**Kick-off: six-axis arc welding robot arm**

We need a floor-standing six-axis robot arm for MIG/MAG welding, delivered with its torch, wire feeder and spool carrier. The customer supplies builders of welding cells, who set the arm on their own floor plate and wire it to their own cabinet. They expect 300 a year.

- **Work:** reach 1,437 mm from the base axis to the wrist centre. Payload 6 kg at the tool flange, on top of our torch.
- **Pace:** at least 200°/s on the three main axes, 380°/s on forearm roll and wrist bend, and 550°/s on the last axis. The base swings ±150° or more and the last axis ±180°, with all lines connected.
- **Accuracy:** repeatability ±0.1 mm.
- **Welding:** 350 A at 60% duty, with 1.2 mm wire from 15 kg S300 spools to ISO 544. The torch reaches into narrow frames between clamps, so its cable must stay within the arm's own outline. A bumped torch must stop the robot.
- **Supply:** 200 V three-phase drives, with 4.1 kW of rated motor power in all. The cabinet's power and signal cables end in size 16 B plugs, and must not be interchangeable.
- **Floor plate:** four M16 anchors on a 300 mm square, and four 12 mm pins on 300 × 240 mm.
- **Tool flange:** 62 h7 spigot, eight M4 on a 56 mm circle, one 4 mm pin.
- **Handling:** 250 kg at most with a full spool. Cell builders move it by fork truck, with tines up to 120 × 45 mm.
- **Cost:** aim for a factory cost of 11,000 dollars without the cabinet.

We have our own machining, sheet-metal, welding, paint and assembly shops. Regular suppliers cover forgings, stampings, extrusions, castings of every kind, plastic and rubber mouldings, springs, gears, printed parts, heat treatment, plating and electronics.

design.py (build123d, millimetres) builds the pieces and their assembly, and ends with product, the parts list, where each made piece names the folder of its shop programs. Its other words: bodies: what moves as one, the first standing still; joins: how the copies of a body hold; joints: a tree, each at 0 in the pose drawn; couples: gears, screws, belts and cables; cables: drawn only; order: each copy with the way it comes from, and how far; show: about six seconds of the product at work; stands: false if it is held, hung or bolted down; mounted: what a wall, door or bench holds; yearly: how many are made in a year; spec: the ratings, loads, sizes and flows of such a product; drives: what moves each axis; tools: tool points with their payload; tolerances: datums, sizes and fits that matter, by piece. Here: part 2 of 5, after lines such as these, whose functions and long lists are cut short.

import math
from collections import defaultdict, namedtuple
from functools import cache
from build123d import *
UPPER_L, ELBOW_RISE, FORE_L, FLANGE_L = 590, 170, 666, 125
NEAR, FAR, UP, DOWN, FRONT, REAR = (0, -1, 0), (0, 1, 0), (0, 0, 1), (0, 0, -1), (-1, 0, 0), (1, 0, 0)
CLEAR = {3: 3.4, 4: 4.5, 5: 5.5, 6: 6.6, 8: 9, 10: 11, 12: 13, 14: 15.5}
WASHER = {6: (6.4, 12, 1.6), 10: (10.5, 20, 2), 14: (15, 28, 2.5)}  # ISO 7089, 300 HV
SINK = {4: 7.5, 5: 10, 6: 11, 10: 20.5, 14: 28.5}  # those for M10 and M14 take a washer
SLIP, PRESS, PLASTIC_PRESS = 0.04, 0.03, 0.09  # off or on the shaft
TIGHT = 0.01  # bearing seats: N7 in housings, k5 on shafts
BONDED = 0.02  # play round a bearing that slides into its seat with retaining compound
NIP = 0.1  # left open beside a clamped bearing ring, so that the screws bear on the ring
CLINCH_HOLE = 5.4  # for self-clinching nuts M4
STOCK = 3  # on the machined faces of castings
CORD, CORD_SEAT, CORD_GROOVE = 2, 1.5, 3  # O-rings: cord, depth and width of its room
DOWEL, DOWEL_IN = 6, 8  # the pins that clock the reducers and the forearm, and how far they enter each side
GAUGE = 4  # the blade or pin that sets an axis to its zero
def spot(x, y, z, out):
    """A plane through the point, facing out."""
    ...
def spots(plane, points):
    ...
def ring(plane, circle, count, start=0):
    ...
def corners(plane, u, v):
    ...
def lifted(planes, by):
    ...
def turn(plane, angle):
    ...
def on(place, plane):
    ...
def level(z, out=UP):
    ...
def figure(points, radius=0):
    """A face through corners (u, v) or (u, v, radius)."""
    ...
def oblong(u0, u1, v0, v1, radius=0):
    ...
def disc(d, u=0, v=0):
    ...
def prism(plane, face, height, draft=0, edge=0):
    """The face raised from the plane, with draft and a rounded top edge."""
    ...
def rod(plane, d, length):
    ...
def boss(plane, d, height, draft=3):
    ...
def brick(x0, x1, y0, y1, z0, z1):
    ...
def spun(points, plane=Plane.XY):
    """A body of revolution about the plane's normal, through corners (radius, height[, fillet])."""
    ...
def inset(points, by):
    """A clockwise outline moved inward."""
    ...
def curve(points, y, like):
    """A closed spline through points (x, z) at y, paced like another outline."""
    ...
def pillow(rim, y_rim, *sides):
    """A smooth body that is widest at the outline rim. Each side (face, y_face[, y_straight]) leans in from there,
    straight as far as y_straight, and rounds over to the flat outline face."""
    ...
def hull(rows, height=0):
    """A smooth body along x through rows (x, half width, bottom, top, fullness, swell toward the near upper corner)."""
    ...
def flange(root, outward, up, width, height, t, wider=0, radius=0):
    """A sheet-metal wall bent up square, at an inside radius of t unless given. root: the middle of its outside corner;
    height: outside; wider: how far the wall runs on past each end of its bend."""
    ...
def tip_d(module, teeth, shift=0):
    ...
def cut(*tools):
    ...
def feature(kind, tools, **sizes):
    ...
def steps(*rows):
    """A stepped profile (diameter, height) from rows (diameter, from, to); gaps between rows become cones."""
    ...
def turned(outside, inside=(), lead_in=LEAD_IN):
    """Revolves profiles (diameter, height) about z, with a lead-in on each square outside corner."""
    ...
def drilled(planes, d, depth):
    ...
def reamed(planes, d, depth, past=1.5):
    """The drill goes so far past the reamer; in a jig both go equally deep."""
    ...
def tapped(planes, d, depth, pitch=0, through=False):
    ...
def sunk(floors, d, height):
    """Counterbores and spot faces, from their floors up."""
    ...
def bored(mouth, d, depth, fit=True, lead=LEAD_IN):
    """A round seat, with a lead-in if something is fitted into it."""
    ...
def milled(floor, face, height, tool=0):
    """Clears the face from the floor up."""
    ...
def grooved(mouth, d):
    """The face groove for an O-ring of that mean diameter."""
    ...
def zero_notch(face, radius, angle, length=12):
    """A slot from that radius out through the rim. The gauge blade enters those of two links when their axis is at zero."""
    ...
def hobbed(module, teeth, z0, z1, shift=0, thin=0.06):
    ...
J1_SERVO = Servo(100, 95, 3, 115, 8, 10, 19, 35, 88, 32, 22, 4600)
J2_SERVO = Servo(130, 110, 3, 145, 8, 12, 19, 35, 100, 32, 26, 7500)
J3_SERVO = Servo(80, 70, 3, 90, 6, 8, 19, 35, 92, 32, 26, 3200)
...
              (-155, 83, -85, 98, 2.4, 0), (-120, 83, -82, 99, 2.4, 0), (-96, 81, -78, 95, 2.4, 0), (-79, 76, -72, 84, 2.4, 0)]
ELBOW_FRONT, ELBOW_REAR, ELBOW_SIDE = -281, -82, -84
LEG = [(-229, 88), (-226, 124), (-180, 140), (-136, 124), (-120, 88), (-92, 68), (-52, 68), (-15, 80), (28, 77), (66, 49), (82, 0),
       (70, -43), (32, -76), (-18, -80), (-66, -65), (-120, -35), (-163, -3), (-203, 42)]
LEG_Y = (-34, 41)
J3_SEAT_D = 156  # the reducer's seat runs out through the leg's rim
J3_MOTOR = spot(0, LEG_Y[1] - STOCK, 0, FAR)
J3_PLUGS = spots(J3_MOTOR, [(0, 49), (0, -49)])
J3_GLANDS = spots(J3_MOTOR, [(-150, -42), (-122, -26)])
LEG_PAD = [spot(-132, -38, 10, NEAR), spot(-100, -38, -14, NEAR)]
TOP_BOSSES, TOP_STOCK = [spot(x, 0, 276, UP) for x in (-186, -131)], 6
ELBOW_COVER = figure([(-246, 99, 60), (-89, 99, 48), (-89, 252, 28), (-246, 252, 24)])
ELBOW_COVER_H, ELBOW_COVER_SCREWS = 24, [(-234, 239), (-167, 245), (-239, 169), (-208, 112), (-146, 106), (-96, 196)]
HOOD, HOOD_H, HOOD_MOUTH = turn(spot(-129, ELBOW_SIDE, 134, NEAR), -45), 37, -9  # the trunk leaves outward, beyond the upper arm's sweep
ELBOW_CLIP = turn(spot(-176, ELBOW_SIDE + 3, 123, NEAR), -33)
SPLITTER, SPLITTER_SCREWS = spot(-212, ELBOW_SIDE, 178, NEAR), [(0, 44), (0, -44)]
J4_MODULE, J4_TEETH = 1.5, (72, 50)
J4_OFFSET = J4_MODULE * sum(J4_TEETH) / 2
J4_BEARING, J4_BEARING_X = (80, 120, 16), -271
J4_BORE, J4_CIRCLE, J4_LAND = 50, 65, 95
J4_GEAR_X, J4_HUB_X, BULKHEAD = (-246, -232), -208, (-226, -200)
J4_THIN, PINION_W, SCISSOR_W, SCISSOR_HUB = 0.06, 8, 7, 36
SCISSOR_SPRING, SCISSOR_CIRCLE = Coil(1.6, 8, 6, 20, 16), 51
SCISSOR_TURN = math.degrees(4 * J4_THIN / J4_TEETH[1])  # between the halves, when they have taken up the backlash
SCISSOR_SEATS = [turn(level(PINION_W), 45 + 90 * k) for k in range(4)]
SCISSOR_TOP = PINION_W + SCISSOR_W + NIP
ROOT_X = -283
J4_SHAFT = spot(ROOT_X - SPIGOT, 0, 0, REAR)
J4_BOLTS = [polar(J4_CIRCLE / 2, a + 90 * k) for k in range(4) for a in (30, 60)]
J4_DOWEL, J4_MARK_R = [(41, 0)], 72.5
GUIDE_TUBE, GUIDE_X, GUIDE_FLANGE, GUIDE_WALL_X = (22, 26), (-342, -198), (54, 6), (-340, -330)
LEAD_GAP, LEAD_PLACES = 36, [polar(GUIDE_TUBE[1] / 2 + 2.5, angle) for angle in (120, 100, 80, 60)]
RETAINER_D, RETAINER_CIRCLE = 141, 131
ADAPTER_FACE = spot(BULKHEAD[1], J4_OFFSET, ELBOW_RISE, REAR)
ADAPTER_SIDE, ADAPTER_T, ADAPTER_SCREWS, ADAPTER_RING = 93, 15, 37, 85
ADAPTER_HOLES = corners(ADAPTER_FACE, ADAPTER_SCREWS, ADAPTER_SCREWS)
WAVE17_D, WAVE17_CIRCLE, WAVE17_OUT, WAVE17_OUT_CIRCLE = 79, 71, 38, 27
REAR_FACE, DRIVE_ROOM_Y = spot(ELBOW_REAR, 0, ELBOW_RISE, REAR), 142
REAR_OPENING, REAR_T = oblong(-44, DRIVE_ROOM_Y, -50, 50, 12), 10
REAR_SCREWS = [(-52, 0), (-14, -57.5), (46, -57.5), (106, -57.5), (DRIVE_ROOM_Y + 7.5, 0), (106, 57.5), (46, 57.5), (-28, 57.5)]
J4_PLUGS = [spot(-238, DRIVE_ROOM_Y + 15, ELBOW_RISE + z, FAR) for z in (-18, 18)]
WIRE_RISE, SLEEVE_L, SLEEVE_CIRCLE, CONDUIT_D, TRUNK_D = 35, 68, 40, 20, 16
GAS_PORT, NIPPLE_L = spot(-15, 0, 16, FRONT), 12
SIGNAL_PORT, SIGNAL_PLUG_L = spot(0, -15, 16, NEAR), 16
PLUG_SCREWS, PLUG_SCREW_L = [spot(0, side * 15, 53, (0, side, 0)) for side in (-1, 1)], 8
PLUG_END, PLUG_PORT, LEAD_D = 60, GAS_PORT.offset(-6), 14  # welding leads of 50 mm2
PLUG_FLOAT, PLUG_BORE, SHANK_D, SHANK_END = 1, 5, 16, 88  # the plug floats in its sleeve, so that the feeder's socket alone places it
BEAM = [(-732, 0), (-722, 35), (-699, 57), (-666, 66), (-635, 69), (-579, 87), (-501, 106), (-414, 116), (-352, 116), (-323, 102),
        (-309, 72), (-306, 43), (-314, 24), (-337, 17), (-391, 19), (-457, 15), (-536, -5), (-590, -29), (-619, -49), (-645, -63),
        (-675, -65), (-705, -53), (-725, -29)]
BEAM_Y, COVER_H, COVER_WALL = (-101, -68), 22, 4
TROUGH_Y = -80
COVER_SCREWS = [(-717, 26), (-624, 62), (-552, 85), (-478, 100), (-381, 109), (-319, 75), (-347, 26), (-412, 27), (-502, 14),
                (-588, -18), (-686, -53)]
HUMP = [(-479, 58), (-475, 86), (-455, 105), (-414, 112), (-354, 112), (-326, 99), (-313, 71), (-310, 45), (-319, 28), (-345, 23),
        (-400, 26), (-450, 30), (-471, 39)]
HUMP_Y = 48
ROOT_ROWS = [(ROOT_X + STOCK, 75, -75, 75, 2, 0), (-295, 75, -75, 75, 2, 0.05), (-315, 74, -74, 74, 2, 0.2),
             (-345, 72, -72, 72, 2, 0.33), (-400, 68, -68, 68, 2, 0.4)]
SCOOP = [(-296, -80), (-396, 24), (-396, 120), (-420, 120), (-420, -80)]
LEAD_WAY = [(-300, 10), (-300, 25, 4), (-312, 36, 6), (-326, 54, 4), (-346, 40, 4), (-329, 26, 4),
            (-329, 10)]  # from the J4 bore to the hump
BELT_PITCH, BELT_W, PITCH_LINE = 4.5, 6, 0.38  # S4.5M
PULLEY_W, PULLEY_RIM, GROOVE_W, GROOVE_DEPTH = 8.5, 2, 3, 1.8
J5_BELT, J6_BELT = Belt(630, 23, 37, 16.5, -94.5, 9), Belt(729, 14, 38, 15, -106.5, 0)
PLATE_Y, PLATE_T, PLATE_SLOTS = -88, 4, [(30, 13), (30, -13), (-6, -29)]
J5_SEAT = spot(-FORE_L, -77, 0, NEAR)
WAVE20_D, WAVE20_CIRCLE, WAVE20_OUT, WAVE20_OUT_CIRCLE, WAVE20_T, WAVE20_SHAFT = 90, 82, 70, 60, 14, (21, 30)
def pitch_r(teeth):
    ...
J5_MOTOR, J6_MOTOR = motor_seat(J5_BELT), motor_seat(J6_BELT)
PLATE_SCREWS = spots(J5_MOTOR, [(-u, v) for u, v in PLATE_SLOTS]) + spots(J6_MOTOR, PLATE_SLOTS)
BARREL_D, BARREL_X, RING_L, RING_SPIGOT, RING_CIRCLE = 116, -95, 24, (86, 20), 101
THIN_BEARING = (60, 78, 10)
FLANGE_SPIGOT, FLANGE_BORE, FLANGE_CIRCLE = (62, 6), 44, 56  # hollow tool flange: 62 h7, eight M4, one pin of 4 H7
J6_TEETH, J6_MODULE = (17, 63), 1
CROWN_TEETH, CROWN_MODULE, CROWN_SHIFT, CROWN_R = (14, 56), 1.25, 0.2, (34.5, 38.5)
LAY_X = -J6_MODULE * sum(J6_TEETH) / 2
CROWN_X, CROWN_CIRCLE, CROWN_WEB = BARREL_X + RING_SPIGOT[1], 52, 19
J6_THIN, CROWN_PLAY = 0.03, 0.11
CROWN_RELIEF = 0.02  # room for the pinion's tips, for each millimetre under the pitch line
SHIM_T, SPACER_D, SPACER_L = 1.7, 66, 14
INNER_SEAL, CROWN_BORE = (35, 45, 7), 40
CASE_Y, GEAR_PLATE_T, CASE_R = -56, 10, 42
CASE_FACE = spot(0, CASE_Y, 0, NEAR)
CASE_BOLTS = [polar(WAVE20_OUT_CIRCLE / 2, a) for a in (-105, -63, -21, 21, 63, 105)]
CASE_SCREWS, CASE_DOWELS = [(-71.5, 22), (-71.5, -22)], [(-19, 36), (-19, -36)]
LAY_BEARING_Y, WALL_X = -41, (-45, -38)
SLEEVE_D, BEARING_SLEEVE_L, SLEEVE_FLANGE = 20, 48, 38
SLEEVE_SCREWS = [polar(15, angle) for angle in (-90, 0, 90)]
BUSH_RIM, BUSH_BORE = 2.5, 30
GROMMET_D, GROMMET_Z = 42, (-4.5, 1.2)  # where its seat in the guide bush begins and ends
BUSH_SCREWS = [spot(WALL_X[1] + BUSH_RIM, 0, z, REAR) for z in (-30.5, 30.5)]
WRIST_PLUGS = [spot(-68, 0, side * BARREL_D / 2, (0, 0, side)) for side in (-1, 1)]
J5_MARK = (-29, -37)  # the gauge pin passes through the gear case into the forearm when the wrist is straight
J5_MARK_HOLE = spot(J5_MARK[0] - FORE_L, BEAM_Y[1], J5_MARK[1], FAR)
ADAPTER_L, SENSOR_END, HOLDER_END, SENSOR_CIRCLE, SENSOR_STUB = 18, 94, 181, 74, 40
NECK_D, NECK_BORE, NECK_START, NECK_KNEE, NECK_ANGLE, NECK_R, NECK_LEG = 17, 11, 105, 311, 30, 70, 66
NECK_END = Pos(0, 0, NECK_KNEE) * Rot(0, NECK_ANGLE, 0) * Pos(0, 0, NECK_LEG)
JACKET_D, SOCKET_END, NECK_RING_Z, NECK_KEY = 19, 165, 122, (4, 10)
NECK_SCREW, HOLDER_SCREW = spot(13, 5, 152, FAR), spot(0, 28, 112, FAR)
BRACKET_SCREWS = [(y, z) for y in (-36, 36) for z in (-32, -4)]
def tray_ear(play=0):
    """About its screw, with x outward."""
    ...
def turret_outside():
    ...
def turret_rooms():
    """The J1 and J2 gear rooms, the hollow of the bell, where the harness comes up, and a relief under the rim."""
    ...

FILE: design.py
def make_turret():
    seat, ceiling = J1_SEAT, level(CENTRE_BEARING_Z, DOWN)
    with BuildPart() as part:
        add(turret_outside())
        cut(*turret_rooms())
        milled(seat, disc(2 * DISC_R + 120), STOCK)
        bored(seat, J1_RV.pilot, J1_RV.pilot_l + CORD_SEAT)
        milled(ceiling, disc(168), CENTRE_BEARING_Z - TURRET_Z - J1_RV.pilot_l - CORD_SEAT)
        bored(ceiling, THIN_BEARING[1] + BONDED, THIN_BEARING[2])
        bored(ceiling.offset(-THIN_BEARING[2]), 71, 1, fit=False)
        bored(ceiling.offset(-THIN_BEARING[2] - 1), 62, 9)
        bored(ceiling.offset(-THIN_BEARING[2] - 10), 52, 9, fit=False)
        tapped(ring(seat, J1_RV.circle, J1_RV.screws, 22.5), J1_RV.screw, 19)
        reamed(case_dowel(J1_RV, seat), DOWEL, DOWEL_IN + 1)
        zero_notch(seat, DISC_R - 7, -J1_MARK, 16)
        drilled(RIM_DRAINS, CLEAR[6], 48)
        milled(NOSE_SEAT, oblong(-32, 25, -36, 36, 11), STOCK)
        reamed([NOSE_SEAT], STOP_PIN, STOP_IN)
        sunk([STOP_SCREW], SINK[6], 10)
        drilled([STOP_SCREW], CLEAR[6], 14)
        milled(J1_MOTOR, oblong(-64, 64, -52, 72, 12), STOCK + 3)
        bored(J1_MOTOR, J1_SERVO.pilot, J1_SERVO.pilot_h + CORD_SEAT)
        bored(J1_MOTOR.offset(-J1_SERVO.pilot_h - CORD_SEAT), 54, J1_MOTOR.origin.Z - J1_PINION_Z, fit=False)
        tapped(ring(J1_MOTOR, J1_SERVO.circle, 4, 45), J1_SERVO.screw, 13)
        milled(level(STAND_Z), oblong(74, 162, 36, 126, 12), STOCK + 3)
        tapped(STAND_SCREWS, 8, 20)
        sunk(J1_PLUGS[:1], 18, 30)
        sunk(J1_PLUGS[1:], 32, STOCK)
        tapped(J1_PLUGS, 10, STAND_Z - CENTRE_BEARING_Z, 1, through=True)
        drilled(J1_PLUGS[1:], 8, 94)
        milled(TERMINAL_SEAT, oblong(-42, 40, -52, 52, 11), 20)
        tapped(spots(TERMINAL_SEAT, TERMINAL_SCREWS), 4, 12)
        milled(DRUM_FACE, disc(2 * DRUM_R + 20), STOCK)
        sunk(J2_STOPS, 40, STOCK)
        for stop in J2_STOPS:
            bored(stop, J2_STOP_PIN - TIGHT, J2_STOP_IN)
        bored(DRUM_FACE, J2_RV.flange_d + 4, J2_SEAT.origin.Y - DRUM_FACE_Y, fit=False)
        bored(J2_SEAT, J2_RV.pilot, J2_RV.pilot_l + CORD_SEAT)
        tapped(ring(J2_SEAT, J2_RV.circle, J2_RV.screws), J2_RV.screw, 19)
        reamed(case_dowel(J2_RV, J2_SEAT), DOWEL, DOWEL_IN + 1)
        zero_notch(DRUM_FACE, J2_RV.flange_d / 2, J2_MARK, 24)
        milled(OUTRIGGER_SEAT, oblong(-22, 28, -34, 34, 11), 3)
        tapped(OUTRIGGER_SCREWS, 6, 14)
        tapped(FAR_CLIP_HOLES, 6, 14)
        milled(J2_MOTOR, disc(180), 9)
        bored(J2_MOTOR, J2_SERVO.pilot, J2_SERVO.pilot_h + 1)
        grooved(J2_MOTOR, J2_SERVO.pilot + 6)
        tapped(ring(J2_MOTOR, J2_SERVO.circle, 4, 45 - J2_TURN), J2_SERVO.screw, 16)
        tapped(J2_PLUGS, 10, 22, 1, through=True)
    return part.part


@cache
def upper_arm_outside():
    outer, widest, inner = ARM_Y
    with BuildPart() as part:
        add(pillow(ARM_RIM, widest, (ARM_FACE, outer - 2), (inset(ARM_RIM, 24), inner)))
        add(Solid.make_cone(80, 72, J2_FACE.origin.Y + SPIGOT + STOCK + 120, spot(0, -120, 0, FAR)))
        add(Solid.make_cone(63, 59, J3_FACE.origin.Y + SPIGOT + STOCK - widest - 1, spot(UPPER_L, widest + 1, 0, FAR)))
        add(prism(DOG_SEAT, oblong(*DOG_R, -DOG_T / 2, DOG_T / 2, 5), DOG_H, 2, 2))
        fillet(part.edges(Select.NEW), DOG_FILLET)
    return part.part.solid()


@cache
def upper_arm_room():
    """The hollow that takes the harness, open to the recess at each end and to the service window."""
    outer, widest, inner = ARM_Y
    with BuildPart() as part:
        add(pillow(ARM_ROOM, widest, (inset(ARM_ROOM, 14), outer + 9), (inset(ARM_ROOM, 10), inner - 9)))
        add(pillow(ARM_RECESS, outer - 4, (inset(ARM_RECESS, 8), RECESS_Y)))
        add(spun([(0, CUP_Y), (CUP_D / 2 - 5, CUP_Y, 5), (CUP_D / 2, outer - 4), (0, outer - 4)], spot(UPPER_L, 0, 0, FAR)))
        add(prism(ARM_OUTER.offset(-20), figure(ARM_WINDOW), 24))
        add(prism(spot(500, -132, -24, REAR), oblong(-19, 19, -26, 26, 10), 70))
    return part.part.solid()


def make_upper_arm():
    with BuildPart() as part:
        add(upper_arm_outside())
        cut(upper_arm_room())
        for face, reducer, o_ring_d, mark in ((J2_FACE, J2_RV, J2_RING, J2_MARK), (J3_FACE, J3_RV, J3_RING, J3_MARK)):
            rim = spot(face.origin.X, face.origin.Y + SPIGOT, 0, FAR)
            milled(rim, disc(reducer.out_d + 70), STOCK)
            bored(rim, reducer.out_d, SPIGOT)
            grooved(rim.offset(-SPIGOT), o_ring_d)
            reamed(output_dowel(reducer, rim.offset(-SPIGOT)), DOWEL, DOWEL_IN + 2, past=0)
            zero_notch(rim, reducer.out_d / 2 - 2, 90 - mark)
        milled(ARM_OUTER, oblong(-160, 730, -190, 160, 40), 2)
        for face, points, grip, size in ((J2_FACE, J2_OUTPUT, J2_GRIP, 14), (J3_FACE, J3_OUTPUT, J3_GRIP, 10)):
            floors = spots(face.offset(grip - WASHER[size][2]), points)
            sunk(floors, SINK[size], size + 6)
            drilled(floors, CLEAR[size], grip - WASHER[size][2])
        sunk([ARM_PLUG, *RECESS_SCREWS], 12, 2)
        tapped([ARM_PLUG, *RECESS_SCREWS, SPARE_SCREW], 5, 12)
        tapped(spots(ARM_OUTER, ARM_COVER_SCREWS[:3]), 4, 13, through=True)
        tapped(spots(ARM_OUTER, ARM_COVER_SCREWS[3:]), 4, 9)
        milled(HARNESS_CLIP, oblong(-10, 10, -10, 42, 6), 2)
        tapped([HARNESS_CLIP], 6, 14)
        tapped([BUNDLE_CLIPS[0], BUNDLE_CLIPS[1].offset(-SHEET)], 6, 17, through=True)
    return part.part


@cache
def elbow_outside():
    near, far = spot(0, 0, 0, NEAR), spot(0, 0, 0, FAR)
    with BuildPart() as part:
        add(hull(ELBOW_ROWS, ELBOW_RISE))
        add(pillow(LEG, 0, (inset(LEG, 8), LEG_Y[0]), (inset(LEG, 8), LEG_Y[1])))
        side = figure([(-257, 90, 54), (-80, 90, 34), (-80, 260, 32), (-257, 260, 36)])
        add(prism(near.offset(2), side, -ELBOW_SIDE + STOCK - 2, 2, 6))
        gear_case = oblong(-268, -40, -ELBOW_RISE - 69, -ELBOW_RISE + 69, 36)  # round the J4 drive
        add(prism(far.offset(2), gear_case, DRIVE_ROOM_Y + 16, 1.5, 28).cut(brick(ELBOW_REAR + STOCK, 0, -10, 200, 0, 300)))
        for top in TOP_BOSSES:
            add(spun([(0, -30), (22, -30), (19, 1.5), (0, TOP_STOCK)], top))
        a, b = LEG_PAD
        pad = Plane((a.origin + b.origin) / 2, x_dir=b.origin - a.origin, z_dir=NEAR)
        add(prism(pad.offset(-12), oblong(-35, 35, -14, 14, 13.5), 14, 5))
    return part.part.solid()

@cache
def elbow_room():
    """The J4 gear room, the motor and cable room behind the bulkhead, and the hollow leg."""
    axis = spot(0, 0, ELBOW_RISE, REAR)
    with BuildPart() as part:
        add(rod(axis.offset(ELBOW_FRONT - STOCK - 1), J4_BEARING[1] - 2 * STOCK, 36))
        add(prism(axis.offset(-250), figure([(0, -58), (DRIVE_ROOM_Y, -49, 36), (DRIVE_ROOM_Y, 49, 36), (0, 58)]), BULKHEAD[0] + 250))
        add(rod(axis.offset(-250), 116, BULKHEAD[0] + 250))
        add(rod(spot(-256, J4_OFFSET, ELBOW_RISE, REAR), 52, 8))
        add([rod(axis.offset(-230), 84, 40), rod(ADAPTER_FACE.offset(-30), WAVE17_D - 3.2, 40)])
        room = prism(axis.offset(BULKHEAD[1] + STOCK), oblong(-70, 70, -70, 82, 52), 99)
        add(room.fillet(6, [e for f in room.faces().filter_by(Axis.X) for e in f.edges()]))
        add(prism(axis.offset(BULKHEAD[1] + STOCK), REAR_OPENING, ELBOW_REAR - BULKHEAD[1] + 1))
        add(prism(spot(0, -40, 0, NEAR), oblong(-190, -108, 138, 228, 14), -ELBOW_SIDE - 36))
        leg = prism(spot(0, 29, 0, NEAR), figure([(-192, 120, 8), (-196, 56, 20), (-150, 6, 30), (-94, -30, 8), (-84, 50, 12),
                                                  (-134, 62, 14), (-138, 120, 8)]), 53, 0, 5)
        add(leg)
    return part.part.solid()


@cache
def elbow_j3_room():
    return spun([(0, 5), (J3_RV.pilot / 2 - STOCK, 5), (J3_RV.pilot / 2 - STOCK, -20), (56, -22), (56, -46, 5), (24, -46),
                 (24, -72), (0, -72)], J3_SEAT)


def make_elbow_housing():
    front, side = spot(ELBOW_FRONT, 0, ELBOW_RISE, FRONT), spot(0, ELBOW_SIDE, 0, NEAR)
    bearing = spot(J4_BEARING_X, 0, ELBOW_RISE, FRONT)
    with BuildPart() as part:
        add(elbow_outside())
        cut(elbow_room(), elbow_j3_room())
        milled(side, oblong(-320, -20, 30, 320, 40), STOCK)
        tapped(spots(side, ELBOW_COVER_SCREWS) + spots(SPLITTER, SPLITTER_SCREWS), 4, 11)
        milled(ELBOW_CLIP, oblong(-10, 10, -10, 34, 6), ELBOW_CLIP.origin.Y - ELBOW_SIDE)
        tapped([ELBOW_CLIP], 6, 20, through=True)
        bored(spot(0, LEG_Y[0], 0, NEAR), J3_SEAT_D, J3_SEAT.origin.Y - LEG_Y[0], fit=False)
        bored(J3_SEAT, J3_RV.pilot, J3_RV.pilot_l + CORD_SEAT)
        tapped(ring(J3_SEAT, J3_RV.circle, J3_RV.screws), J3_RV.screw, 17)
        reamed(case_dowel(J3_RV, J3_SEAT), DOWEL, DOWEL_IN + 1)
        zero_notch(spot(0, LEG_Y[0], 0, NEAR), J3_SEAT_D / 2 - 2, J3_MARK)
        milled(spot(0, LEG_PAD[0].origin.Y, 0, NEAR), oblong(-162, -70, -44, 40, 12), 2)
        tapped(LEG_PAD, 8, 14, through=True)
        milled(J3_MOTOR, disc(124), STOCK)
        bored(J3_MOTOR, J3_SERVO.pilot, J3_SERVO.pilot_h + 1)
        grooved(J3_MOTOR, J3_SERVO.pilot + 6)
        tapped(ring(J3_MOTOR, J3_SERVO.circle, 4, 45), J3_SERVO.screw, 15)
        tapped(J3_PLUGS, 10, 22, 1, through=True)
        sunk(J3_GLANDS, 24, STOCK)
        tapped(J3_GLANDS, 16, 9, 1.5, through=True)
        sunk(J4_PLUGS, 18, STOCK)
        tapped(J4_PLUGS, 10, 20, 1, through=True)
        milled(front, disc(230), STOCK)
        bored(front, RETAINER_D, J4_BEARING_X - ELBOW_FRONT)
        bored(bearing, J4_BEARING[1] - TIGHT, J4_BEARING[2])
        bored(spot(BULKHEAD[0], 0, ELBOW_RISE, FRONT), J4_LAND, 12)
        tapped(ring(bearing, RETAINER_CIRCLE, 8, 22.5), 4, 12)
        zero_notch(front, J4_MARK_R, -90)
        milled(REAR_FACE, oblong(-110, 180, -88, 115, 12), STOCK)
        tapped(spots(REAR_FACE, REAR_SCREWS), 6, 14)
        milled(ADAPTER_FACE, oblong(-52, 48, -48, 48, 10), STOCK)
        bored(ADAPTER_FACE, WAVE17_D, BULKHEAD[1] - BULKHEAD[0] + 1, lead=0)  # beyond a chamfer mill's reach; the reducer has the lead-in
        tapped(ADAPTER_HOLES, 5, 13)
        sunk(TOP_BOSSES, 42, TOP_STOCK)
        tapped(TOP_BOSSES, 8, 12)
    return part.part


@cache
def forearm_outside():
    joint, inner = BEAM_Y
    with BuildPart() as part:
        add(hull(ROOT_ROWS))
        cut(prism(spot(0, 150, 0, NEAR), figure(SCOOP), 300))
        add(pillow(BEAM, joint - STOCK, (inset(BEAM, 8), inner)))
        add(pillow(HUMP, joint + 8, (inset(HUMP, 14), HUMP_Y, HUMP_Y - 20)))
    return part.part.solid()


@cache
def forearm_room():
    """The belt trough, the motor room in the hump, and the cup round the torch cable."""
    joint = BEAM_Y[0] - STOCK - 1
    floor = spot(0, TROUGH_Y + 2, 0, NEAR)
    with BuildPart() as part:
        rim = inset(BEAM, 6)
        add(Solid.make_loft([curve(rim, joint, BEAM), curve(inset(BEAM, 7.5), TROUGH_Y, BEAM)]))
        cut(*[boss(seat, 14, TROUGH_Y + 3 - joint, 2) for seat in spots(floor, COVER_SCREWS)])
        cut(prism(floor, oblong(-470, -290, 0, 130), TROUGH_Y + 2 - PLATE_Y + STOCK))  # plinth for the motor plates
        add(pillow(inset(HUMP, 7), -72, (inset(HUMP, 20), HUMP_Y - 6, HUMP_Y - 22)))
        add([prism(seat.offset(-20), oblong(-22.5, 22.5, -22.5, 22.5, 5), 35) for seat in (J5_MOTOR, J6_MOTOR)])
        cup = spun([(0, 302), (66, 302, 12), (61, 400), (0, 400)], spot(0, 0, 0, FRONT))
        front, inside = (spot(x, 0, 0, REAR) for x in GUIDE_WALL_X)  # a boss in the cup shuts the motor leads in
        add(cup.cut(brick(-420, -280, -80, 80, 19, 80), rod(front, 58, 50)))
        add([rod(inside, J4_BORE - 4, ROOT_X + STOCK + 1 - GUIDE_WALL_X[1]), rod(front.offset(-1), GUIDE_TUBE[1] - 2 * STOCK, 12)])
        add(prism(spot(0, 16, 0, NEAR), figure(LEAD_WAY), 32))
        add(rod(J5_SEAT.offset(-10), WAVE20_OUT - 4, 16))
    return part.part.solid()


def make_forearm():
    joint, root = spot(0, BEAM_Y[0], 0, NEAR), spot(ROOT_X, 0, 0, REAR)
    with BuildPart() as part:
        add(forearm_outside())
        cut(forearm_room())
        milled(joint, oblong(-800, -240, -130, 180, 40), STOCK)
        tapped(spots(joint, COVER_SCREWS), 4, 11)
        milled(spot(0, PLATE_Y, 0, NEAR), figure([(-474, 34, 6), (-331, 34, 6), (-331, 102, 14), (-474, 102, 10)]), 14, 10)
        milled(spot(0, J5_MOTOR.origin.Y, 0, NEAR), oblong(-474, -402, 34, 95, 6), J5_BELT.set_back, 10)
        tapped(PLATE_SCREWS, 4, 9)
        bored(spot(-FORE_L, TROUGH_Y, 0, NEAR), WAVE20_D, J5_SEAT.origin.Y - TROUGH_Y)
        bored(J5_SEAT, WAVE20_OUT + 2, BEAM_Y[1] - J5_SEAT.origin.Y + 1, fit=False)
        tapped(ring(J5_SEAT, WAVE20_CIRCLE, 8, 22.5), 3, BEAM_Y[1] - J5_SEAT.origin.Y, through=True)
        milled(root, disc(230), STOCK)
        bored(root, J4_LAND, SPIGOT)
        tapped(spots(root.offset(-SPIGOT), J4_BOLTS), 6, 17, through=True)
        reamed(spots(root.offset(-SPIGOT), J4_DOWEL), DOWEL, DOWEL_IN + 1)
        bored(root.offset(-SPIGOT), *GUIDE_FLANGE, fit=False)
        bored(root.offset(-SPIGOT - GUIDE_FLANGE[1]), J4_BORE, 14, fit=False)
        bored(spot(GUIDE_WALL_X[1], 0, 0, REAR), GUIDE_TUBE[1], GUIDE_WALL_X[1] - GUIDE_WALL_X[0] + 1)
        zero_notch(root, J4_MARK_R - 3, 90)
        reamed([J5_MARK_HOLE], GAUGE, 6, past=0)
    return part.part


@cache
def forearm_cover_outside():
    return pillow(BEAM, BEAM_Y[0] + 2, (inset(BEAM, 17), BEAM_Y[0] - COVER_H))


@cache
def forearm_cover_room():
    joint = BEAM_Y[0] + 2.5
    with BuildPart() as part:
        add(pillow(inset(BEAM, COVER_WALL + 1), joint, (inset(BEAM, 20), BEAM_Y[0] - COVER_H + COVER_WALL)))
        cut(*[Solid.make_cone(5.6, 6.2, COVER_H + 4, seat) for seat in spots(spot(0, joint + 1, 0, NEAR), COVER_SCREWS)])
    return part.part.solid()


def make_forearm_cover():
    heads = spots(spot(0, BEAM_Y[0] - 8, 0, NEAR), COVER_SCREWS)
    with BuildPart() as part:
        add(forearm_cover_outside())
        cut(forearm_cover_room())
        milled(spot(0, BEAM_Y[0], 0, FAR), oblong(-800, -240, -180, 130, 40), 2)
        drilled([spot(x, BEAM_Y[0], z, FAR) for x, z in COVER_SCREWS], CLEAR[4], 8)
        sunk(heads, SINK[4], COVER_H - 8)
    return part.part


def case_outline(grow=0):
    """Round the J6 spur pair."""
    r = CASE_R + grow
    return figure([(r + 1.5, -r + 1, r - 2), (r + 1.5, r - 1, r - 2), (LAY_X, r + 1), (LAY_X - r, r - 1, r - 6),
                   (LAY_X - r, -r + 1, r - 6), (LAY_X, -r - 1)])


@cache
def wrist_outside():
    r, widest = BARREL_D / 2, spot(LAY_X, 0, 0, REAR)
    with BuildPart() as part:
        add(spun([(0, BARREL_X - STOCK - LAY_X), (r, BARREL_X - STOCK - LAY_X), (r, 5, 8), (0, 5)], widest))
        add(prism(spot(0, -28, 0, NEAR), case_outline(0.5), -28 - CASE_Y + STOCK, 1))
    return part.part.solid()


@cache
def wrist_room():
    return spun([(0, BARREL_X - STOCK - 1), (CROWN_R[1] - 2, BARREL_X - STOCK - 1), (CROWN_R[1] - 2, WALL_X[0] - STOCK, 3),
                 (20, WALL_X[0] - STOCK), (20, WALL_X[1] + 5), (0, WALL_X[1] + 5)], spot(0, 0, 0, REAR))


def make_wrist_housing():
    face, lay = spot(BARREL_X, 0, 0, FRONT), spot(LAY_X, CASE_Y, 0, NEAR)
    heads = [spot(x, -31, z, FAR) for x, z in CASE_BOLTS]
    with BuildPart() as part:
        add(wrist_outside())
        cut(wrist_room())
        milled(face, disc(BARREL_D + 70), STOCK)
        bored(face, *RING_SPIGOT)
        bored(face.offset(-RING_SPIGOT[1]), 2 * CROWN_R[1] + 2, WALL_X[0] - CROWN_X, fit=False)
        bored(spot(WALL_X[0], 0, 0, FRONT), 48, 12, fit=True)
        tapped(ring(face, RING_CIRCLE, 8, 22.5), 4, 9)
        milled(CASE_FACE, oblong(-160, 110, -110, 110, 40), STOCK)
        bored(lay, tip_d(J6_MODULE, J6_TEETH[1]) + 3, 9, fit=False)
        bored(CASE_FACE, 23, 10, fit=False)
        bored(CASE_FACE, SLEEVE_FLANGE, 2.5, fit=False)
        bored(lay.offset(-9), 24 - TIGHT, LAY_BEARING_Y - CASE_Y - 9)
        bored(spot(LAY_X, LAY_BEARING_Y, 0, NEAR), 21, 9, fit=False)
        tapped(spots(CASE_FACE, CASE_SCREWS), 4, 8)
        reamed(spots(CASE_FACE, CASE_DOWELS), 4, 7)
        reamed(spots(CASE_FACE, [J5_MARK]), GAUGE, 29)
        sunk(heads, SINK[4], 5)
        drilled(heads, CLEAR[4], -31 - CASE_Y)
        sunk([spot(WALL_X[1], 0, 0, REAR)], 53, 4)
        sunk(BUSH_SCREWS, 13, 1.5)
        tapped(BUSH_SCREWS, 4, 6.2)
        tapped(WRIST_PLUGS, 6, 10)
        drilled(WRIST_PLUGS, 4, 20)
    return part.part


# ================================================================ base fittings


def make_fork_pocket():
    """A channel that opens toward the base; the web's outside is y = 0, the underside z = 0."""
    half, t, ear = FORK_L / 2, FORK_T, FORK_Y - FORK_EAR_Y
    with BuildPart() as part:
        add(brick(-half, half, 0, t, 2 * t, FORK_H - 2 * t))
        add(flange((0, 0, 0), DOWN, FAR, FORK_L, FORK_SEAM, t))
        add(flange((0, 0, FORK_H), UP, FAR, FORK_L, ear - 10, t))
        with BuildSketch(level(FORK_H - t)):
            add(figure([(half + 1, 34), (half - 17, 48, 6), (half - 17, 102, 6), (half + 1, 116)]))
            add(figure([(half + 1, 126), (half + 1, ear), (half - 42, ear)]))
            mirror(about=Plane.YZ)
        extrude(amount=t, mode=Mode.SUBTRACT)
    return part.part


def make_fork_foot():
    """Welded to the channel's short leg, as a brake can't fold two long ones."""
    half, ear = FORK_L / 2, FORK_Y - FORK_EAR_Y
    with BuildPart() as part:
        with BuildSketch():
            add(figure([(-half, FORK_SEAM), (half, FORK_SEAM), (half, ear - 10, 10), (-half, ear - 10, 10)]))
            add([figure([(x - 40, ear - 12), (x + 40, ear - 12), (x + 9, ear + 12, 12), (x - 9, ear + 12, 12)]) for x in FORK_EARS])
            with Locations([(x, ear) for x in FORK_EARS]):
                Circle(CLEAR[10] / 2, mode=Mode.SUBTRACT)
        extrude(amount=FORK_FOOT_T)
    return part.part


def make_box_frame():
    """Screwed to the base, it carries the connector box and closes its back from wall to wall."""
    half_w, half_h = BOX_W / 2 - SHEET - 0.3, BOX_H / 2 - SHEET
    with BuildPart() as part:
        with BuildSketch():
            Rectangle(2 * half_w, 2 * half_h - 4 * SHEET)
            add(BOX_WINDOW, mode=Mode.SUBTRACT)
            add(oblong(0, EARTH_X + 10, -10, 10, 6), mode=Mode.SUBTRACT)
            with GridLocations(2 * BOX_SCREWS[0], 2 * BOX_SCREWS[1], 2, 2):
                Circle(CLEAR[6] / 2, mode=Mode.SUBTRACT)
        extrude(amount=SHEET)
        for side in (-1, 1):
            add(flange((0, side * half_h, 0), (0, side, 0), UP, 2 * half_w, 22, SHEET))
        drilled(BOX_SEAM, CLINCH_HOLE, SHEET)
    return part.part


def make_connector_box():
    """A tray whose floor is the rear panel. Seam sealer fills its four corners, and is not drawn"""
    t, w, h = SHEET, BOX_W - 4 * SHEET, BOX_H - 4 * SHEET
    with BuildPart() as part:
        with BuildSketch(level(BOX_D - t)):
            Rectangle(w, h)
            with Locations([(s.origin.X, s.origin.Y) for s in SOCKETS]):
                RectangleRounded(86, 35, 2, mode=Mode.SUBTRACT)
        extrude(amount=t)
        for side in (-1, 1):
            add(flange((0, side * BOX_H / 2, BOX_D), (0, side, 0), DOWN, w - 1, BOX_D - 1, t, 2.2))
            add(flange((side * BOX_W / 2, 0, BOX_D), (side, 0, 0), DOWN, h - 1, BOX_D - 1, t, 2.2))
        cut(*[rod(place, CLEAR[4], t) for place in BOX_SEAM])
        with BuildSketch(LID_FACE):
            RectangleRounded(BOARD_SIZE[0] + 4, BOARD_SIZE[1] + 4, 3)
        extrude(amount=-t, mode=Mode.SUBTRACT)
        drilled(LID_HOLES + SOCKET_HOLES, CLINCH_HOLE, t)
        drilled([EARTH_STUD.offset(t)], 6, t)
    return part.part


def make_battery_lid():
    with BuildPart() as part:
        with BuildSketch():
            RectangleRounded(*LID_SIZE, 5)
            with GridLocations(2 * LID_SCREWS[0], 2 * LID_SCREWS[1], 2, 2):
                Circle(CLEAR[4] / 2, mode=Mode.SUBTRACT)
        extrude(amount=SHEET)
        drilled(corners(level(SHEET), *BOARD_SCREWS), 4.2, SHEET)  # for M3 clinch standoffs
    return part.part


def make_battery_board():
    """Two lithium cells, diodes and a fuse that keep the six encoders counting."""
    with BuildPart() as part:
        with BuildSketch():
            Rectangle(*BOARD_SIZE)
            with GridLocations(2 * BOARD_SCREWS[0], 2 * BOARD_SCREWS[1], 2, 2):
                Circle(BOARD_HOLE / 2, mode=Mode.SUBTRACT)
            with GridLocations(0, 2 * CELL_Y, 1, 2), Locations(CELL_PEGS):
                Circle(CELL_PEG_D / 2, mode=Mode.SUBTRACT)
        extrude(amount=BOARD_T)
    return part.part


def make_centre_tube():
    """Leads the harness up through J1, and is the seal's running face."""
    top = TUBE_TOP - DECK_Z0
    with BuildPart() as part:
        turned(steps((84, -6, 0), (TUBE_D - SLIP, 0, top)), steps((TUBE_BORE, -6, top)), 1)
        drilled(ring(level(-6, DOWN), TUBE_CIRCLE, 4, 45), CLEAR[5], 6)
    return part.part


def make_tube_bush():
    """A bell mouth in each end of the centre tube keeps the cables off the steel."""
    with BuildPart() as part:
        turned(steps((TUBE_BORE + PLASTIC_PRESS, -20, 0), (TUBE_D - 1, 0, BUSH_RIM)), [(36, -20), (34, -16), (34, -2), (36, 1), (40, BUSH_RIM)])
    return part.part


def make_loom_tray():
    """Carries the loom's loop clear of the floor. Its ears lie in the foot, and water drains round its rim."""
    with BuildPart() as part:
        with BuildSketch():
            Circle(TRAY_D / 2)
            with PolarLocations(TRAY_CIRCLE / 2, len(TRAY_EARS)):
                add(tray_ear())
                Circle(CLEAR[5] / 2, mode=Mode.SUBTRACT)
        extrude(amount=SHEET)
    return part.part


def make_stop_pin():
    """Its head carries the buffer. A cross screw holds it in the turret, and lets it out when it is bent."""
    with BuildPart() as part:
        turned(steps((STOP_PIN - SLIP, 1 - STOP_IN, STOP_L), (STOP_PIN + 6, STOP_L, STOP_L + 3)), lead_in=1)
        tapped([spot(0, -STOP_PIN / 2, NOSE_SEAT.origin.Z - STOP_SCREW.origin.Z, NEAR)], 6, STOP_PIN, through=True)
    return part.part


def make_outrigger():
    """Holds the trunk and the dark lead out from the turret, above the base's lug; in the turret's frame."""
    t, (root, tip), low, high = RIB_T, OUTRIGGER_Y, (243, 237), (283, 301)
    with BuildPart() as part:
        with BuildSketch(spot(OUTRIGGER_X, 0, 0, REAR)):
            add(figure([(root - 2 * t, low[0]), (tip + 2 * t, low[1]), (tip + 2 * t, high[1]), (root - 2 * t, high[0])]))
        extrude(amount=t)
        add(flange((OUTRIGGER_X, root, (low[0] + high[0]) / 2), FAR, REAR, high[0] - low[0], 34, t))
        add(flange((OUTRIGGER_X + t, tip, (low[1] + high[1]) / 2), NEAR, FRONT, high[1] - low[1], 39, t))
        cut(*[rod(place, CLEAR[6], t) for place in OUTRIGGER_SCREWS + lifted([TURRET_CLIP, LOOP_CLIP], -t)])
    return part.part


def keyway(length, z=0):
    return brick(0, J1_SERVO.shaft / 2 + KEY_TOP + 0.3, -KEY_W / 2, KEY_W / 2, z, z + length)


def make_j1_pinion():
    """Keyed on the motor's shaft."""
    with BuildPart() as part:
        turned(steps((tip_d(J1_MODULE, J1_TEETH[1]), 0, 14), (34, 14, J1_PINION_L)), steps((J1_SERVO.shaft, 0, J1_PINION_L)))
        hobbed(J1_MODULE, J1_TEETH[1], 0, 14)
        feature("broached", [keyway(J1_PINION_L)], w=KEY_W, to=J1_SERVO.shaft / 2 + KEY_TOP + 0.3, z0=0, z1=J1_PINION_L)
        tapped([spot(0, 17, J1_PINION_SCREW, FAR)], 4, 8, through=True)
    return part.part


# ================================================================ upper arm and elbow fittings


def make_arm_cover():
    with BuildPart() as part:
        with BuildSketch():
            add(figure(ARM_COVER))
            with Locations(ARM_COVER_SCREWS + [(place.origin.X, place.origin.Z) for place in spots(ARM_TAB, ARM_TAB_SCREWS)]):
                Circle(CLEAR[4] / 2, mode=Mode.SUBTRACT)
            with Locations((BUNDLE_CLIPS[1].origin.X, BUNDLE_CLIPS[1].origin.Z)):
                Circle(CLEAR[6] / 2, mode=Mode.SUBTRACT)
        extrude(amount=SHEET)
    return part.part


def make_tab_bracket():
    """Hangs under the arm cover's tab and carries the trunk's clip; z = 0 is the cover's underside."""
    t, wall, (u0, u1), depth = SHEET, TAB_CLIP.origin.Y, (-25, 11), 10 - TAB_CLIP.origin.Z
    with BuildPart() as part:
        add(brick(u0, u1, wall + 2 * t, 47, -t, 0))
        add(flange(((u0 + u1) / 2, wall, 0), NEAR, DOWN, u1 - u0, depth, t))
        add(brick(u1, TAB_CLIP.origin.X + 10, wall, wall + t, -depth, -18))
        cut(rod(TAB_CLIP.offset(-t), CLEAR[6], t))
        drilled(spots(Plane.XY, ARM_TAB_SCREWS), CLINCH_HOLE, t)
    return part.part


def elbow_cover_halves():
    """The outside with its screw pockets, and what the mould's core leaves hollow."""
    joint, wall, rim, slope = spot(0, ELBOW_SIDE, 0, NEAR), 3, 4, 22
    seats, roof = spots(joint, ELBOW_COVER_SCREWS), HOOD_H - wall
    with BuildPart() as outside:
        add(prism(joint, ELBOW_COVER, rim, 3, 1.5))
        add(prism(joint, Face(ELBOW_COVER.outer_wire().offset_2d(-5)), ELBOW_COVER_H, slope, 4))
        add(prism(HOOD, oblong(-17, 7, -27, 27, 6), HOOD_H, 3, 3))
        cut(*[boss(seat.offset(rim), 8.5, ELBOW_COVER_H, -2) for seat in seats])
    with BuildPart() as room:
        add(prism(joint, Face(ELBOW_COVER.outer_wire().offset_2d(-5 - wall)), ELBOW_COVER_H - wall, slope))
        add(prism(HOOD, oblong(wall - 17, 7 - wall, wall - 27, 27 - wall, 3), roof, 3))
        cut(*[boss(seat, 13.5, ELBOW_COVER_H, -2) for seat in seats])
        add(prism(on(HOOD, spot(0, HOOD_MOUTH, 0, REAR)), figure([(-11, 0), (11, 0), (10, roof, 6), (-10, roof, 6)]), 34))
        add([rod(seat, CLEAR[4], rim) for seat in seats])
    return outside.part, room.part


def make_elbow_cover():
    outside, room = elbow_cover_halves()
    with BuildPart() as part:
        add(outside)
        cut(room)
    return part.part


def make_rear_plate():
    top = level(REAR_T)
    with BuildPart() as part:
        with BuildSketch():
            add(oblong(-60, DRIVE_ROOM_Y + 15, -65, 65, 30))
        extrude(amount=REAR_T)
        bored(spot(0, WIRE_RISE, REAR_T, UP), 26, REAR_T + 0.5)
        sunk(spots(level(REAR_T - 6), REAR_SCREWS), SINK[6], 6)
        drilled(spots(level(REAR_T - 6), REAR_SCREWS), CLEAR[6], REAR_T - 6)
        tapped(ring(spot(0, WIRE_RISE, REAR_T, UP), SLEEVE_CIRCLE, 4, 45), 4, REAR_T, through=True)
        tapped(spots(top, BRACKET_SCREWS), 6, REAR_T, through=True)
    return part.part

def make_conduit_sleeve():
    """Guides the torch cable's plug. Two screws stand loose in the plug, and keep it there while the feeder is slid on or off."""
    room = 2 * PLUG_FLOAT
    with BuildPart() as part:
        turned(steps((26 - SLIP, -REAR_T, 0), (48, 0, 5), (30, 5, 62), (24, 65, SLEEVE_L)),
               steps((CONDUIT_D + room, -REAR_T, PLUG_END + room), (SHANK_D + room, PLUG_END + room, SLEEVE_L)))
        drilled(ring(level(5), SLEEVE_CIRCLE, 4, 45), CLEAR[4], 5)
        drilled([GAS_PORT], 10.5 + room, 7)
        drilled([SIGNAL_PORT], 8.5 + room, 7)
        tapped(PLUG_SCREWS, 6, 5, through=True)
    return part.part


def make_j4_shaft():
    """Its flange is the front seal's running face."""
    shoulder = J4_BEARING_X - J4_SHAFT.origin.X
    seat = shoulder + J4_BEARING[2]
    end = seat + 5 - NIP
    with BuildPart() as part:
        turned(steps((J4_LAND - SLIP, 0, shoulder), (J4_BEARING[0] + TIGHT, shoulder, seat), (J4_BEARING[0] - SLIP, seat + 0.5, end)),
               steps((J4_BORE, 0, end)))
        drilled(spots(level(end), J4_BOLTS), CLEAR[6], end)
        tapped(ring(level(end), J4_CIRCLE, 4), 5, 11)
        reamed(spots(level(0, DOWN), J4_DOWEL), DOWEL, DOWEL_IN + 1)
    return part.part


def make_j4_gear():
    """Its front hub clamps the crossed-roller bearing, its rear hub runs in the seal."""
    z0, z1, end = (x - J4_BEARING_X - J4_BEARING[2] for x in (*J4_GEAR_X, J4_HUB_X))
    with BuildPart() as part:
        turned(steps((92, 0, z0), (tip_d(J4_MODULE, J4_TEETH[0]), z0, z1), (J4_BEARING[0], z1, end)),
               steps((J4_BEARING[0], 0, 5), (J4_BORE, 5, end)))
        hobbed(J4_MODULE, J4_TEETH[0], z0, z1, thin=J4_THIN)
        drilled(spots(level(end), J4_BOLTS), CLEAR[6], end - 5)
        drilled(ring(level(end), J4_CIRCLE, 4), CLEAR[5], end - 5)
    return part.part


def spring_pockets(seats):
    """Half of each spring lies in each half of the pinion, and bears on one end of its pocket."""
    r, half, depth = SCISSOR_CIRCLE / 2, SCISSOR_SPRING.fitted / 2, SCISSOR_SPRING.outer / 2 + 0.1
    for seat in seats:
        milled(seat.offset(-depth), oblong(r - depth - 1.5, r + depth + 1.5, -half, half + 0.6, 1.5), depth, 3)


def make_j4_pinion():
    """The fixed half, screwed to the strain-wave unit's output."""
    with BuildPart() as part:
        turned(steps((tip_d(J4_MODULE, J4_TEETH[1]), 0, PINION_W), (SCISSOR_HUB - 0.03, PINION_W, SCISSOR_TOP)),
               steps((WAVE17_OUT, 0, 2), (12, 2, SCISSOR_TOP)))
        hobbed(J4_MODULE, J4_TEETH[1], 0, PINION_W, thin=J4_THIN)
        drilled(ring(level(SCISSOR_TOP), WAVE17_OUT_CIRCLE, 6), CLEAR[5], SCISSOR_TOP - 2)
        spring_pockets(SCISSOR_SEATS)
    return part.part


def make_j4_scissor_gear():
    """The sprung half. It enters the gear first, which is then turned against the springs to let the fixed half in."""
    with BuildPart() as part:
        turned(steps((tip_d(J4_MODULE, J4_TEETH[1]), 0, SCISSOR_W)), steps((SCISSOR_HUB, 0, SCISSOR_W)))
        hobbed(J4_MODULE, J4_TEETH[1], 0, SCISSOR_W, thin=J4_THIN)
        spring_pockets([turn(Plane((0, 0, 0), seat.x_dir, DOWN), SCISSOR_TURN) for seat in SCISSOR_SEATS])
    return part.part


def make_scissor_plate():
    """Keeps the sprung half on the pinion's hub."""
    with BuildPart() as part:
        with BuildSketch():
            Circle(SCISSOR_HUB / 2 + 5)
            with PolarLocations(WAVE17_OUT_CIRCLE / 2, 6):
                Circle(CLEAR[5] / 2, mode=Mode.SUBTRACT)
        extrude(amount=SHEET)
    return part.part


def spring(coil):
    with BuildPart() as part:
        with BuildSketch():
            Circle(coil.outer / 2)
            Circle(coil.outer / 2 - coil.wire, mode=Mode.SUBTRACT)
        extrude(amount=coil.fitted)
    return part.part


def make_scissor_spring():
    return spring(SCISSOR_SPRING)


def make_guide_tube():
    """Takes the torch cable through J4. The wrist motors' leads run outside it in a space of 12, and pass the gap in its flange
    with their plugs of 10 x 14 on."""
    (bore, d), (rim, t) = GUIDE_TUBE, GUIDE_FLANGE
    z0, z1 = (x - J4_SHAFT.origin.X for x in GUIDE_X)
    with BuildPart() as part:
        turned(steps((d + PLASTIC_PRESS, z0, -t), (rim - 0.2, -t, 0), (d, 0, z1)), steps((bore, z0, z1)))
        milled(spot(0, d / 2 + NIP, -t / 2, FAR), oblong(-LEAD_GAP / 2, LEAD_GAP / 2, -12, 12, 7), (rim - d) / 2)
    return part.part


def make_j4_retainer():
    """Clamps the bearing's outer ring and holds the front seal."""
    t, heads = J4_BEARING_X - ELBOW_FRONT, ring(level(5.5), RETAINER_CIRCLE, 8, 22.5)
    with BuildPart() as part:
        turned(steps((J4_BEARING[1] - 1, 0, NIP), (RETAINER_D - 0.2, NIP, t)), steps((104, 0, 2.5), (110, 2.5, t)))
        sunk(heads, SINK[4], t - 5.5)
        drilled(heads, CLEAR[4], 5.5)
    return part.part


def make_j4_adapter():
    """One bore takes the pilots of both the strain-wave unit and its motor. An O-ring in each face shuts the grease in."""
    top, heads = level(ADAPTER_T), ring(level(ADAPTER_T - 5), WAVE17_CIRCLE, 8, 22.5)
    with BuildPart() as part:
        with BuildSketch():
            RectangleRounded(ADAPTER_SIDE, ADAPTER_SIDE, 10)
        extrude(amount=ADAPTER_T)
        bored(top, J4_SERVO.pilot, ADAPTER_T + 0.5)
        grooved(top, J4_SERVO.pilot + 6)
        grooved(level(0, DOWN), ADAPTER_RING)
        sunk(heads, SINK[4], 5)
        drilled(heads, CLEAR[4], ADAPTER_T - 5)
        drilled(corners(top, ADAPTER_SCREWS, ADAPTER_SCREWS), CLEAR[5], ADAPTER_T)
        tapped(ring(top, J4_SERVO.circle, 4, 45), J4_SERVO.screw, ADAPTER_T, through=True)
    return part.part


# ================================================================ wrist drives


def make_motor_plate():
    """Its slots set the belt's tension; the J5 plate is the same one, turned over."""
    with BuildPart() as part:
        with BuildSketch():
            add(figure([(-22, -36, 4), (6, -36, 4), (20, -21, 6), (39, -21, 5), (39, 21, 12), (-22, 21, 3)]))
            Circle(WRIST_SERVO.pilot / 2 + 0.1, mode=Mode.SUBTRACT)
            with Locations(PLATE_SLOTS):
                SlotCenterToCenter(4, CLEAR[4], mode=Mode.SUBTRACT)
        extrude(amount=PLATE_T)
        tapped(ring(level(PLATE_T), WRIST_SERVO.circle, 4, 45), WRIST_SERVO.screw, PLATE_T, through=True)
    return part.part


def pulley(teeth, bore, nose=0):
    """Teeth from z = 0 up, a rim below them, and a set screw in the gap on +x."""
    r = pitch_r(teeth) - PITCH_LINE
    root = r - GROOVE_DEPTH
    gap = figure([(root, -GROOVE_W / 2, GROOVE_W / 2), (r + 1, -GROOVE_W / 2), (r + 1, GROOVE_W / 2), (root, GROOVE_W / 2, GROOVE_W / 2)])
    rows = [(10.5, -PULLEY_RIM - nose, -PULLEY_RIM)] * bool(nose) + [(round(2 * r + 4), -PULLEY_RIM, 0), (round(2 * r, 2), 0, PULLEY_W)]
    with BuildPart() as part:
        turned(steps(*rows), steps((bore, -PULLEY_RIM - nose, PULLEY_W)), 0.3)
        gaps = [prism(Plane.XY, gap.rotate(Axis.Z, 360 * k / teeth), PULLEY_W) for k in range(teeth)]
        feature("toothed", gaps, planes=[Plane.XY], teeth=teeth, root=root, tip=r, width=GROOVE_W, height=PULLEY_W)
        tapped([spot(r, 0, PULLEY_W / 2, REAR)], 4, r - bore / 2 + 0.6, through=True)
    return part.part


def make_j5_motor_pulley():
    return pulley(J5_BELT.motor, WRIST_SERVO.shaft)


def make_j5_wrist_pulley():
    return pulley(J5_BELT.wrist, WAVE20_SHAFT[1])


def make_j6_motor_pulley():
    return pulley(J6_BELT.motor, WRIST_SERVO.shaft)


def make_j6_wrist_pulley():
    return pulley(J6_BELT.wrist, 8, nose=0.5)


def make_gear_plate():
    """Closes the wrist's gear case and sits on the J5 output."""
    outer, inner = CASE_FACE.offset(GEAR_PLATE_T), spot(0, CASE_Y, 0, FAR)
    heads = spots(outer.offset(-4.5), CASE_SCREWS)
    with BuildPart() as part:
        with BuildSketch(CASE_FACE):
            add(case_outline())
        extrude(amount=GEAR_PLATE_T)
        bored(inner, SLEEVE_FLANGE + 1, 2, fit=False)
        bored(inner.offset(-2), SLEEVE_D, GEAR_PLATE_T - 1.5)
        tapped(spots(inner.offset(-2), SLEEVE_SCREWS), 3, GEAR_PLATE_T - 2, through=True)
        bored(spot(LAY_X, CASE_Y, 0, FAR), 16, 5)  # H7: it slides over the lay shaft's bearing
        bored(spot(LAY_X, CASE_Y - 5, 0, FAR), 13, 0.6, fit=False)
        reamed([spot(x, CASE_Y, z, FAR) for x, z in [*CASE_DOWELS, J5_MARK]], 4, GEAR_PLATE_T + 0.5)
        bored(outer, WAVE20_OUT, SPIGOT)
        drilled(spots(outer.offset(-SPIGOT), CASE_BOLTS), CLEAR[4], GEAR_PLATE_T - SPIGOT)
        sunk(heads, SINK[4], 4.5)
        drilled(heads, CLEAR[4], GEAR_PLATE_T - 4.5)
    return part.part


def make_bearing_sleeve():
    """Carries the J6 input shaft through the hollow J5 reducer."""
    end = BEARING_SLEEVE_L
    with BuildPart() as part:
        turned(steps((SLEEVE_FLANGE, 0, 2), (SLEEVE_D - 0.02, 2, 7), (SLEEVE_D - 0.2, 8, end)),
               steps((16 - TIGHT, 0, 5), (13, 5, end - 5), (16 - TIGHT, end - 5, end)), 0.3)
        drilled(spots(level(0, DOWN), SLEEVE_SCREWS), CLEAR[3], 2)
    return part.part


def make_j6_input_shaft():
    end = 9 + BEARING_SLEEVE_L + 0.5 + PULLEY_RIM + PULLEY_W
    with BuildPart() as part:
        turned(steps((tip_d(J6_MODULE, J6_TEETH[0]), 0, 8.5), (10, 8.5, 9), (8, 9, end)), lead_in=0.3)
        hobbed(J6_MODULE, J6_TEETH[0], 0, 8.5, thin=J6_THIN)
        milled(spot(4 - FLAT, 0, end - PULLEY_W, REAR), oblong(-10, 10, 0, 16, 3), FLAT, 6)
    return part.part


def make_j6_wheel():
    with BuildPart() as part:
        turned(steps((15, 0, 1), (tip_d(J6_MODULE, J6_TEETH[1]), 1, 8)), steps((10, 0, 8)), 0.3)
        hobbed(J6_MODULE, J6_TEETH[1], 1, 8, thin=J6_THIN)
    return part.part


def make_j6_pinion():
    with BuildPart() as part:
        turned(steps((tip_d(CROWN_MODULE, CROWN_TEETH[0], CROWN_SHIFT), 0, 7), (14.4, 7, 8), (12 + TIGHT, 8, 14),
                     (10 + PRESS, 14, 23), (8 + TIGHT / 2, 23, 28)), lead_in=0.3)
        hobbed(CROWN_MODULE, CROWN_TEETH[0], 0, 7, CROWN_SHIFT, J6_THIN)
    return part.part


def crown_gap(radius, z):
    """Half the width of a crown gap at that radius and height: the rack that meshes with the pinion there."""
    (teeth, wheel), module, angle = CROWN_TEETH, CROWN_MODULE, math.radians(20)
    rolling = radius * teeth / wheel
    a = math.acos(module * teeth / 2 * math.cos(angle) / rolling)
    half = rolling * ((math.pi / 2 + 2 * CROWN_SHIFT * math.tan(angle) - J6_THIN) / teeth + math.tan(angle) - angle - math.tan(a) + a)
    relief = CROWN_RELIEF * max(LAY_X - CROWN_X - module * teeth / 2 - z, 0)
    return max(half + CROWN_PLAY / 2 + relief + (z - (LAY_X - CROWN_X - rolling)) * math.tan(a), 0.5)


def make_crown_gear():
    """A face gear with a gap on +x. Its hub clamps the flange bearings over the mesh shim, and its bore holds the inner seal."""
    tip = LAY_X - CROWN_X - CROWN_MODULE * (CROWN_TEETH[0] / 2 + CROWN_SHIFT - 1)
    root, radii = tip - 2.25 * CROWN_MODULE, (CROWN_R[0] - 0.3, sum(CROWN_R) / 2, CROWN_R[1] + 0.3)
    heights = [root, root + 0.6, root + 1.2, tip + 0.1]
    sections = [Wire.make_polygon([(r, side * crown_gap(r, z), z) for side in (1, -1) for z in heights[::side]]) for r in radii]
    gap, recess, seal = Solid.make_loft(sections, ruled=True), 6 + 3 * NIP, CROWN_WEB - INNER_SEAL[2]
    with BuildPart() as part:
        turned(steps((SPACER_D, SHIM_T, 14), (2 * CROWN_R[1], 14, tip)),
               steps((THIN_BEARING[0], SHIM_T, recess), (CROWN_BORE, recess, seal), (INNER_SEAL[1], seal, CROWN_WEB),
                     (2 * CROWN_R[0], CROWN_WEB, tip)), 0.3)
        gaps = [gap.rotate(Axis.Z, 360 * k / CROWN_TEETH[1]) for k in range(CROWN_TEETH[1])]
        feature("crowned", gaps, planes=[level(tip)], teeth=CROWN_TEETH[1], sections=sections, root=root, tip=tip)
        drilled(ring(level(CROWN_WEB), CROWN_CIRCLE, 8, 22.5), CLEAR[3], CROWN_WEB - 6)
    return part.part


def make_mesh_shim():
    """Ground to suit each wrist, within 0.2 either way, so that the face gear keeps 0.05 of backlash at its tightest tooth."""
    with BuildPart() as part:
        with BuildSketch():
            Circle(SPACER_D / 2)
            Circle(THIN_BEARING[0] / 2 + 0.1, mode=Mode.SUBTRACT)
        extrude(amount=SHIM_T)
    return part.part


def make_flange_spacer():
    """Faced as long as the land between the outer rings, so that the clamped pair of bearings has its maker's preload."""
    with BuildPart() as part:
        turned(steps((SPACER_D, 0, SPACER_L)), steps((THIN_BEARING[0] + 0.1, 0, 9), (THIN_BEARING[0] + 1, 10, SPACER_L)), 0.3)
    return part.part


def make_flange_shaft():
    """The tool flange, at z = 0."""
    end, face = FLANGE_L + CROWN_X + 6, level(0, DOWN)
    with BuildPart() as part:
        turned(steps((FLANGE_SPIGOT[0] - 0.02, 0, FLANGE_SPIGOT[1]), (65, FLANGE_SPIGOT[1], 16), (THIN_BEARING[0] + TIGHT, 16, end - 6),
                     (THIN_BEARING[0] - SLIP, end - 5.5, end)), steps((FLANGE_BORE, 0, end)), 0.3)
        tapped(ring(face, FLANGE_CIRCLE, 8, 22.5), 4, 9)
        reamed(ring(face, FLANGE_CIRCLE, 1, -90), 4, 8)
        tapped(ring(level(end), CROWN_CIRCLE, 8, 22.5), 3, 9)
    return part.part


def make_bearing_ring():
    """The black ring: it holds the two flange bearings back to back, and the seal."""
    end, seat = RING_L + RING_SPIGOT[1], THIN_BEARING[1] - TIGHT
    land = end - THIN_BEARING[2]
    with BuildPart() as part:
        turned(steps((BARREL_D, 0, RING_L), (RING_SPIGOT[0] - SLIP, RING_L, end)),
               steps((seat, 0, land - SPACER_L), (72, land - SPACER_L, land), (seat, land, end)))
        drilled(ring(level(0, DOWN), RING_CIRCLE, 8, 22.5), CLEAR[4], RING_L)
        zero_notch(level(0, DOWN), BARREL_D / 2 - 6, 0)
    return part.part


def make_guide_bush():
    """Saves the torch cable from the turning metal, and is the inner seal's running face."""
    wall, d, (floor, top) = WALL_X[0] - WALL_X[1], INNER_SEAL[0], GROMMET_Z
    with BuildPart() as part:
        turned([(d - 2, -60), *steps((d, -57, wall), (48 - SLIP, wall, 0), (52, 0, top))],
               steps((BUSH_BORE, -60, floor), (GROMMET_D, floor, top)), 0.3)
    return part.part


def make_wrist_grommet():
    """The bell mouth that the torch cable slides on as the wrist bends."""
    floor, top = GROMMET_Z
    with BuildPart() as part:
        turned(steps((GROMMET_D - 0.1, floor, top), (52, top, BUSH_RIM)),
               [(BUSH_BORE - 1, floor), (BUSH_BORE - 1, -3.5), (34, 0), (39, BUSH_RIM)], 0.3)
    return part.part


# ================================================================ torch


def make_torch_adapter():
    heads = ring(level(13), FLANGE_CIRCLE, 8, 22.5)
    with BuildPart() as part:
        turned([(94, -1.5), (94, 10), (87, ADAPTER_L)],
               steps((FLANGE_SPIGOT[0], -1.5, 0), (26, 0, ADAPTER_L - 3), (SENSOR_STUB, ADAPTER_L - 3, ADAPTER_L)))
        reamed(ring(level(0, DOWN), FLANGE_CIRCLE, 1), 4, 6)
        sunk(heads, SINK[4], ADAPTER_L - 13)
        drilled(heads, CLEAR[4], 13)
        tapped(ring(level(ADAPTER_L), SENSOR_CIRCLE, 4), 5, 11)
        zero_notch(level(-1.5, DOWN), 42, -90)
    return part.part


def make_torch_holder():
    """Covers the live socket, to which a sunk plastic screw holds it; a key reaches the neck's clamp screw through its side."""
    with BuildPart() as part:
        turned([*steps((70, SENSOR_END, 101), (66, 101, 126), (57, 131, 134), (47, 143, 169)), (26, HOLDER_END)],
               steps((SENSOR_STUB, SENSOR_END, SOCKET_END + 1), (JACKET_D + 0.5, SOCKET_END + 1, HOLDER_END)))
        drilled([NECK_SCREW.offset(18)], SINK[6], 17)
        sunk([HOLDER_SCREW], SINK[5], 6)
        drilled([HOLDER_SCREW], CLEAR[5], 9)
    return part.part


def swan_neck(start, bore, d):
    with BuildPart() as part:
        with BuildLine(Plane.XZ) as path:
            FilletPolyline((0, start), (0, NECK_KNEE), (NECK_END.position.X, NECK_END.position.Z), radius=NECK_R)
        with BuildSketch(level(start)):
            Circle(d / 2)
            Circle(bore / 2, mode=Mode.SUBTRACT)
        sweep(path=path.line)
    return part.part
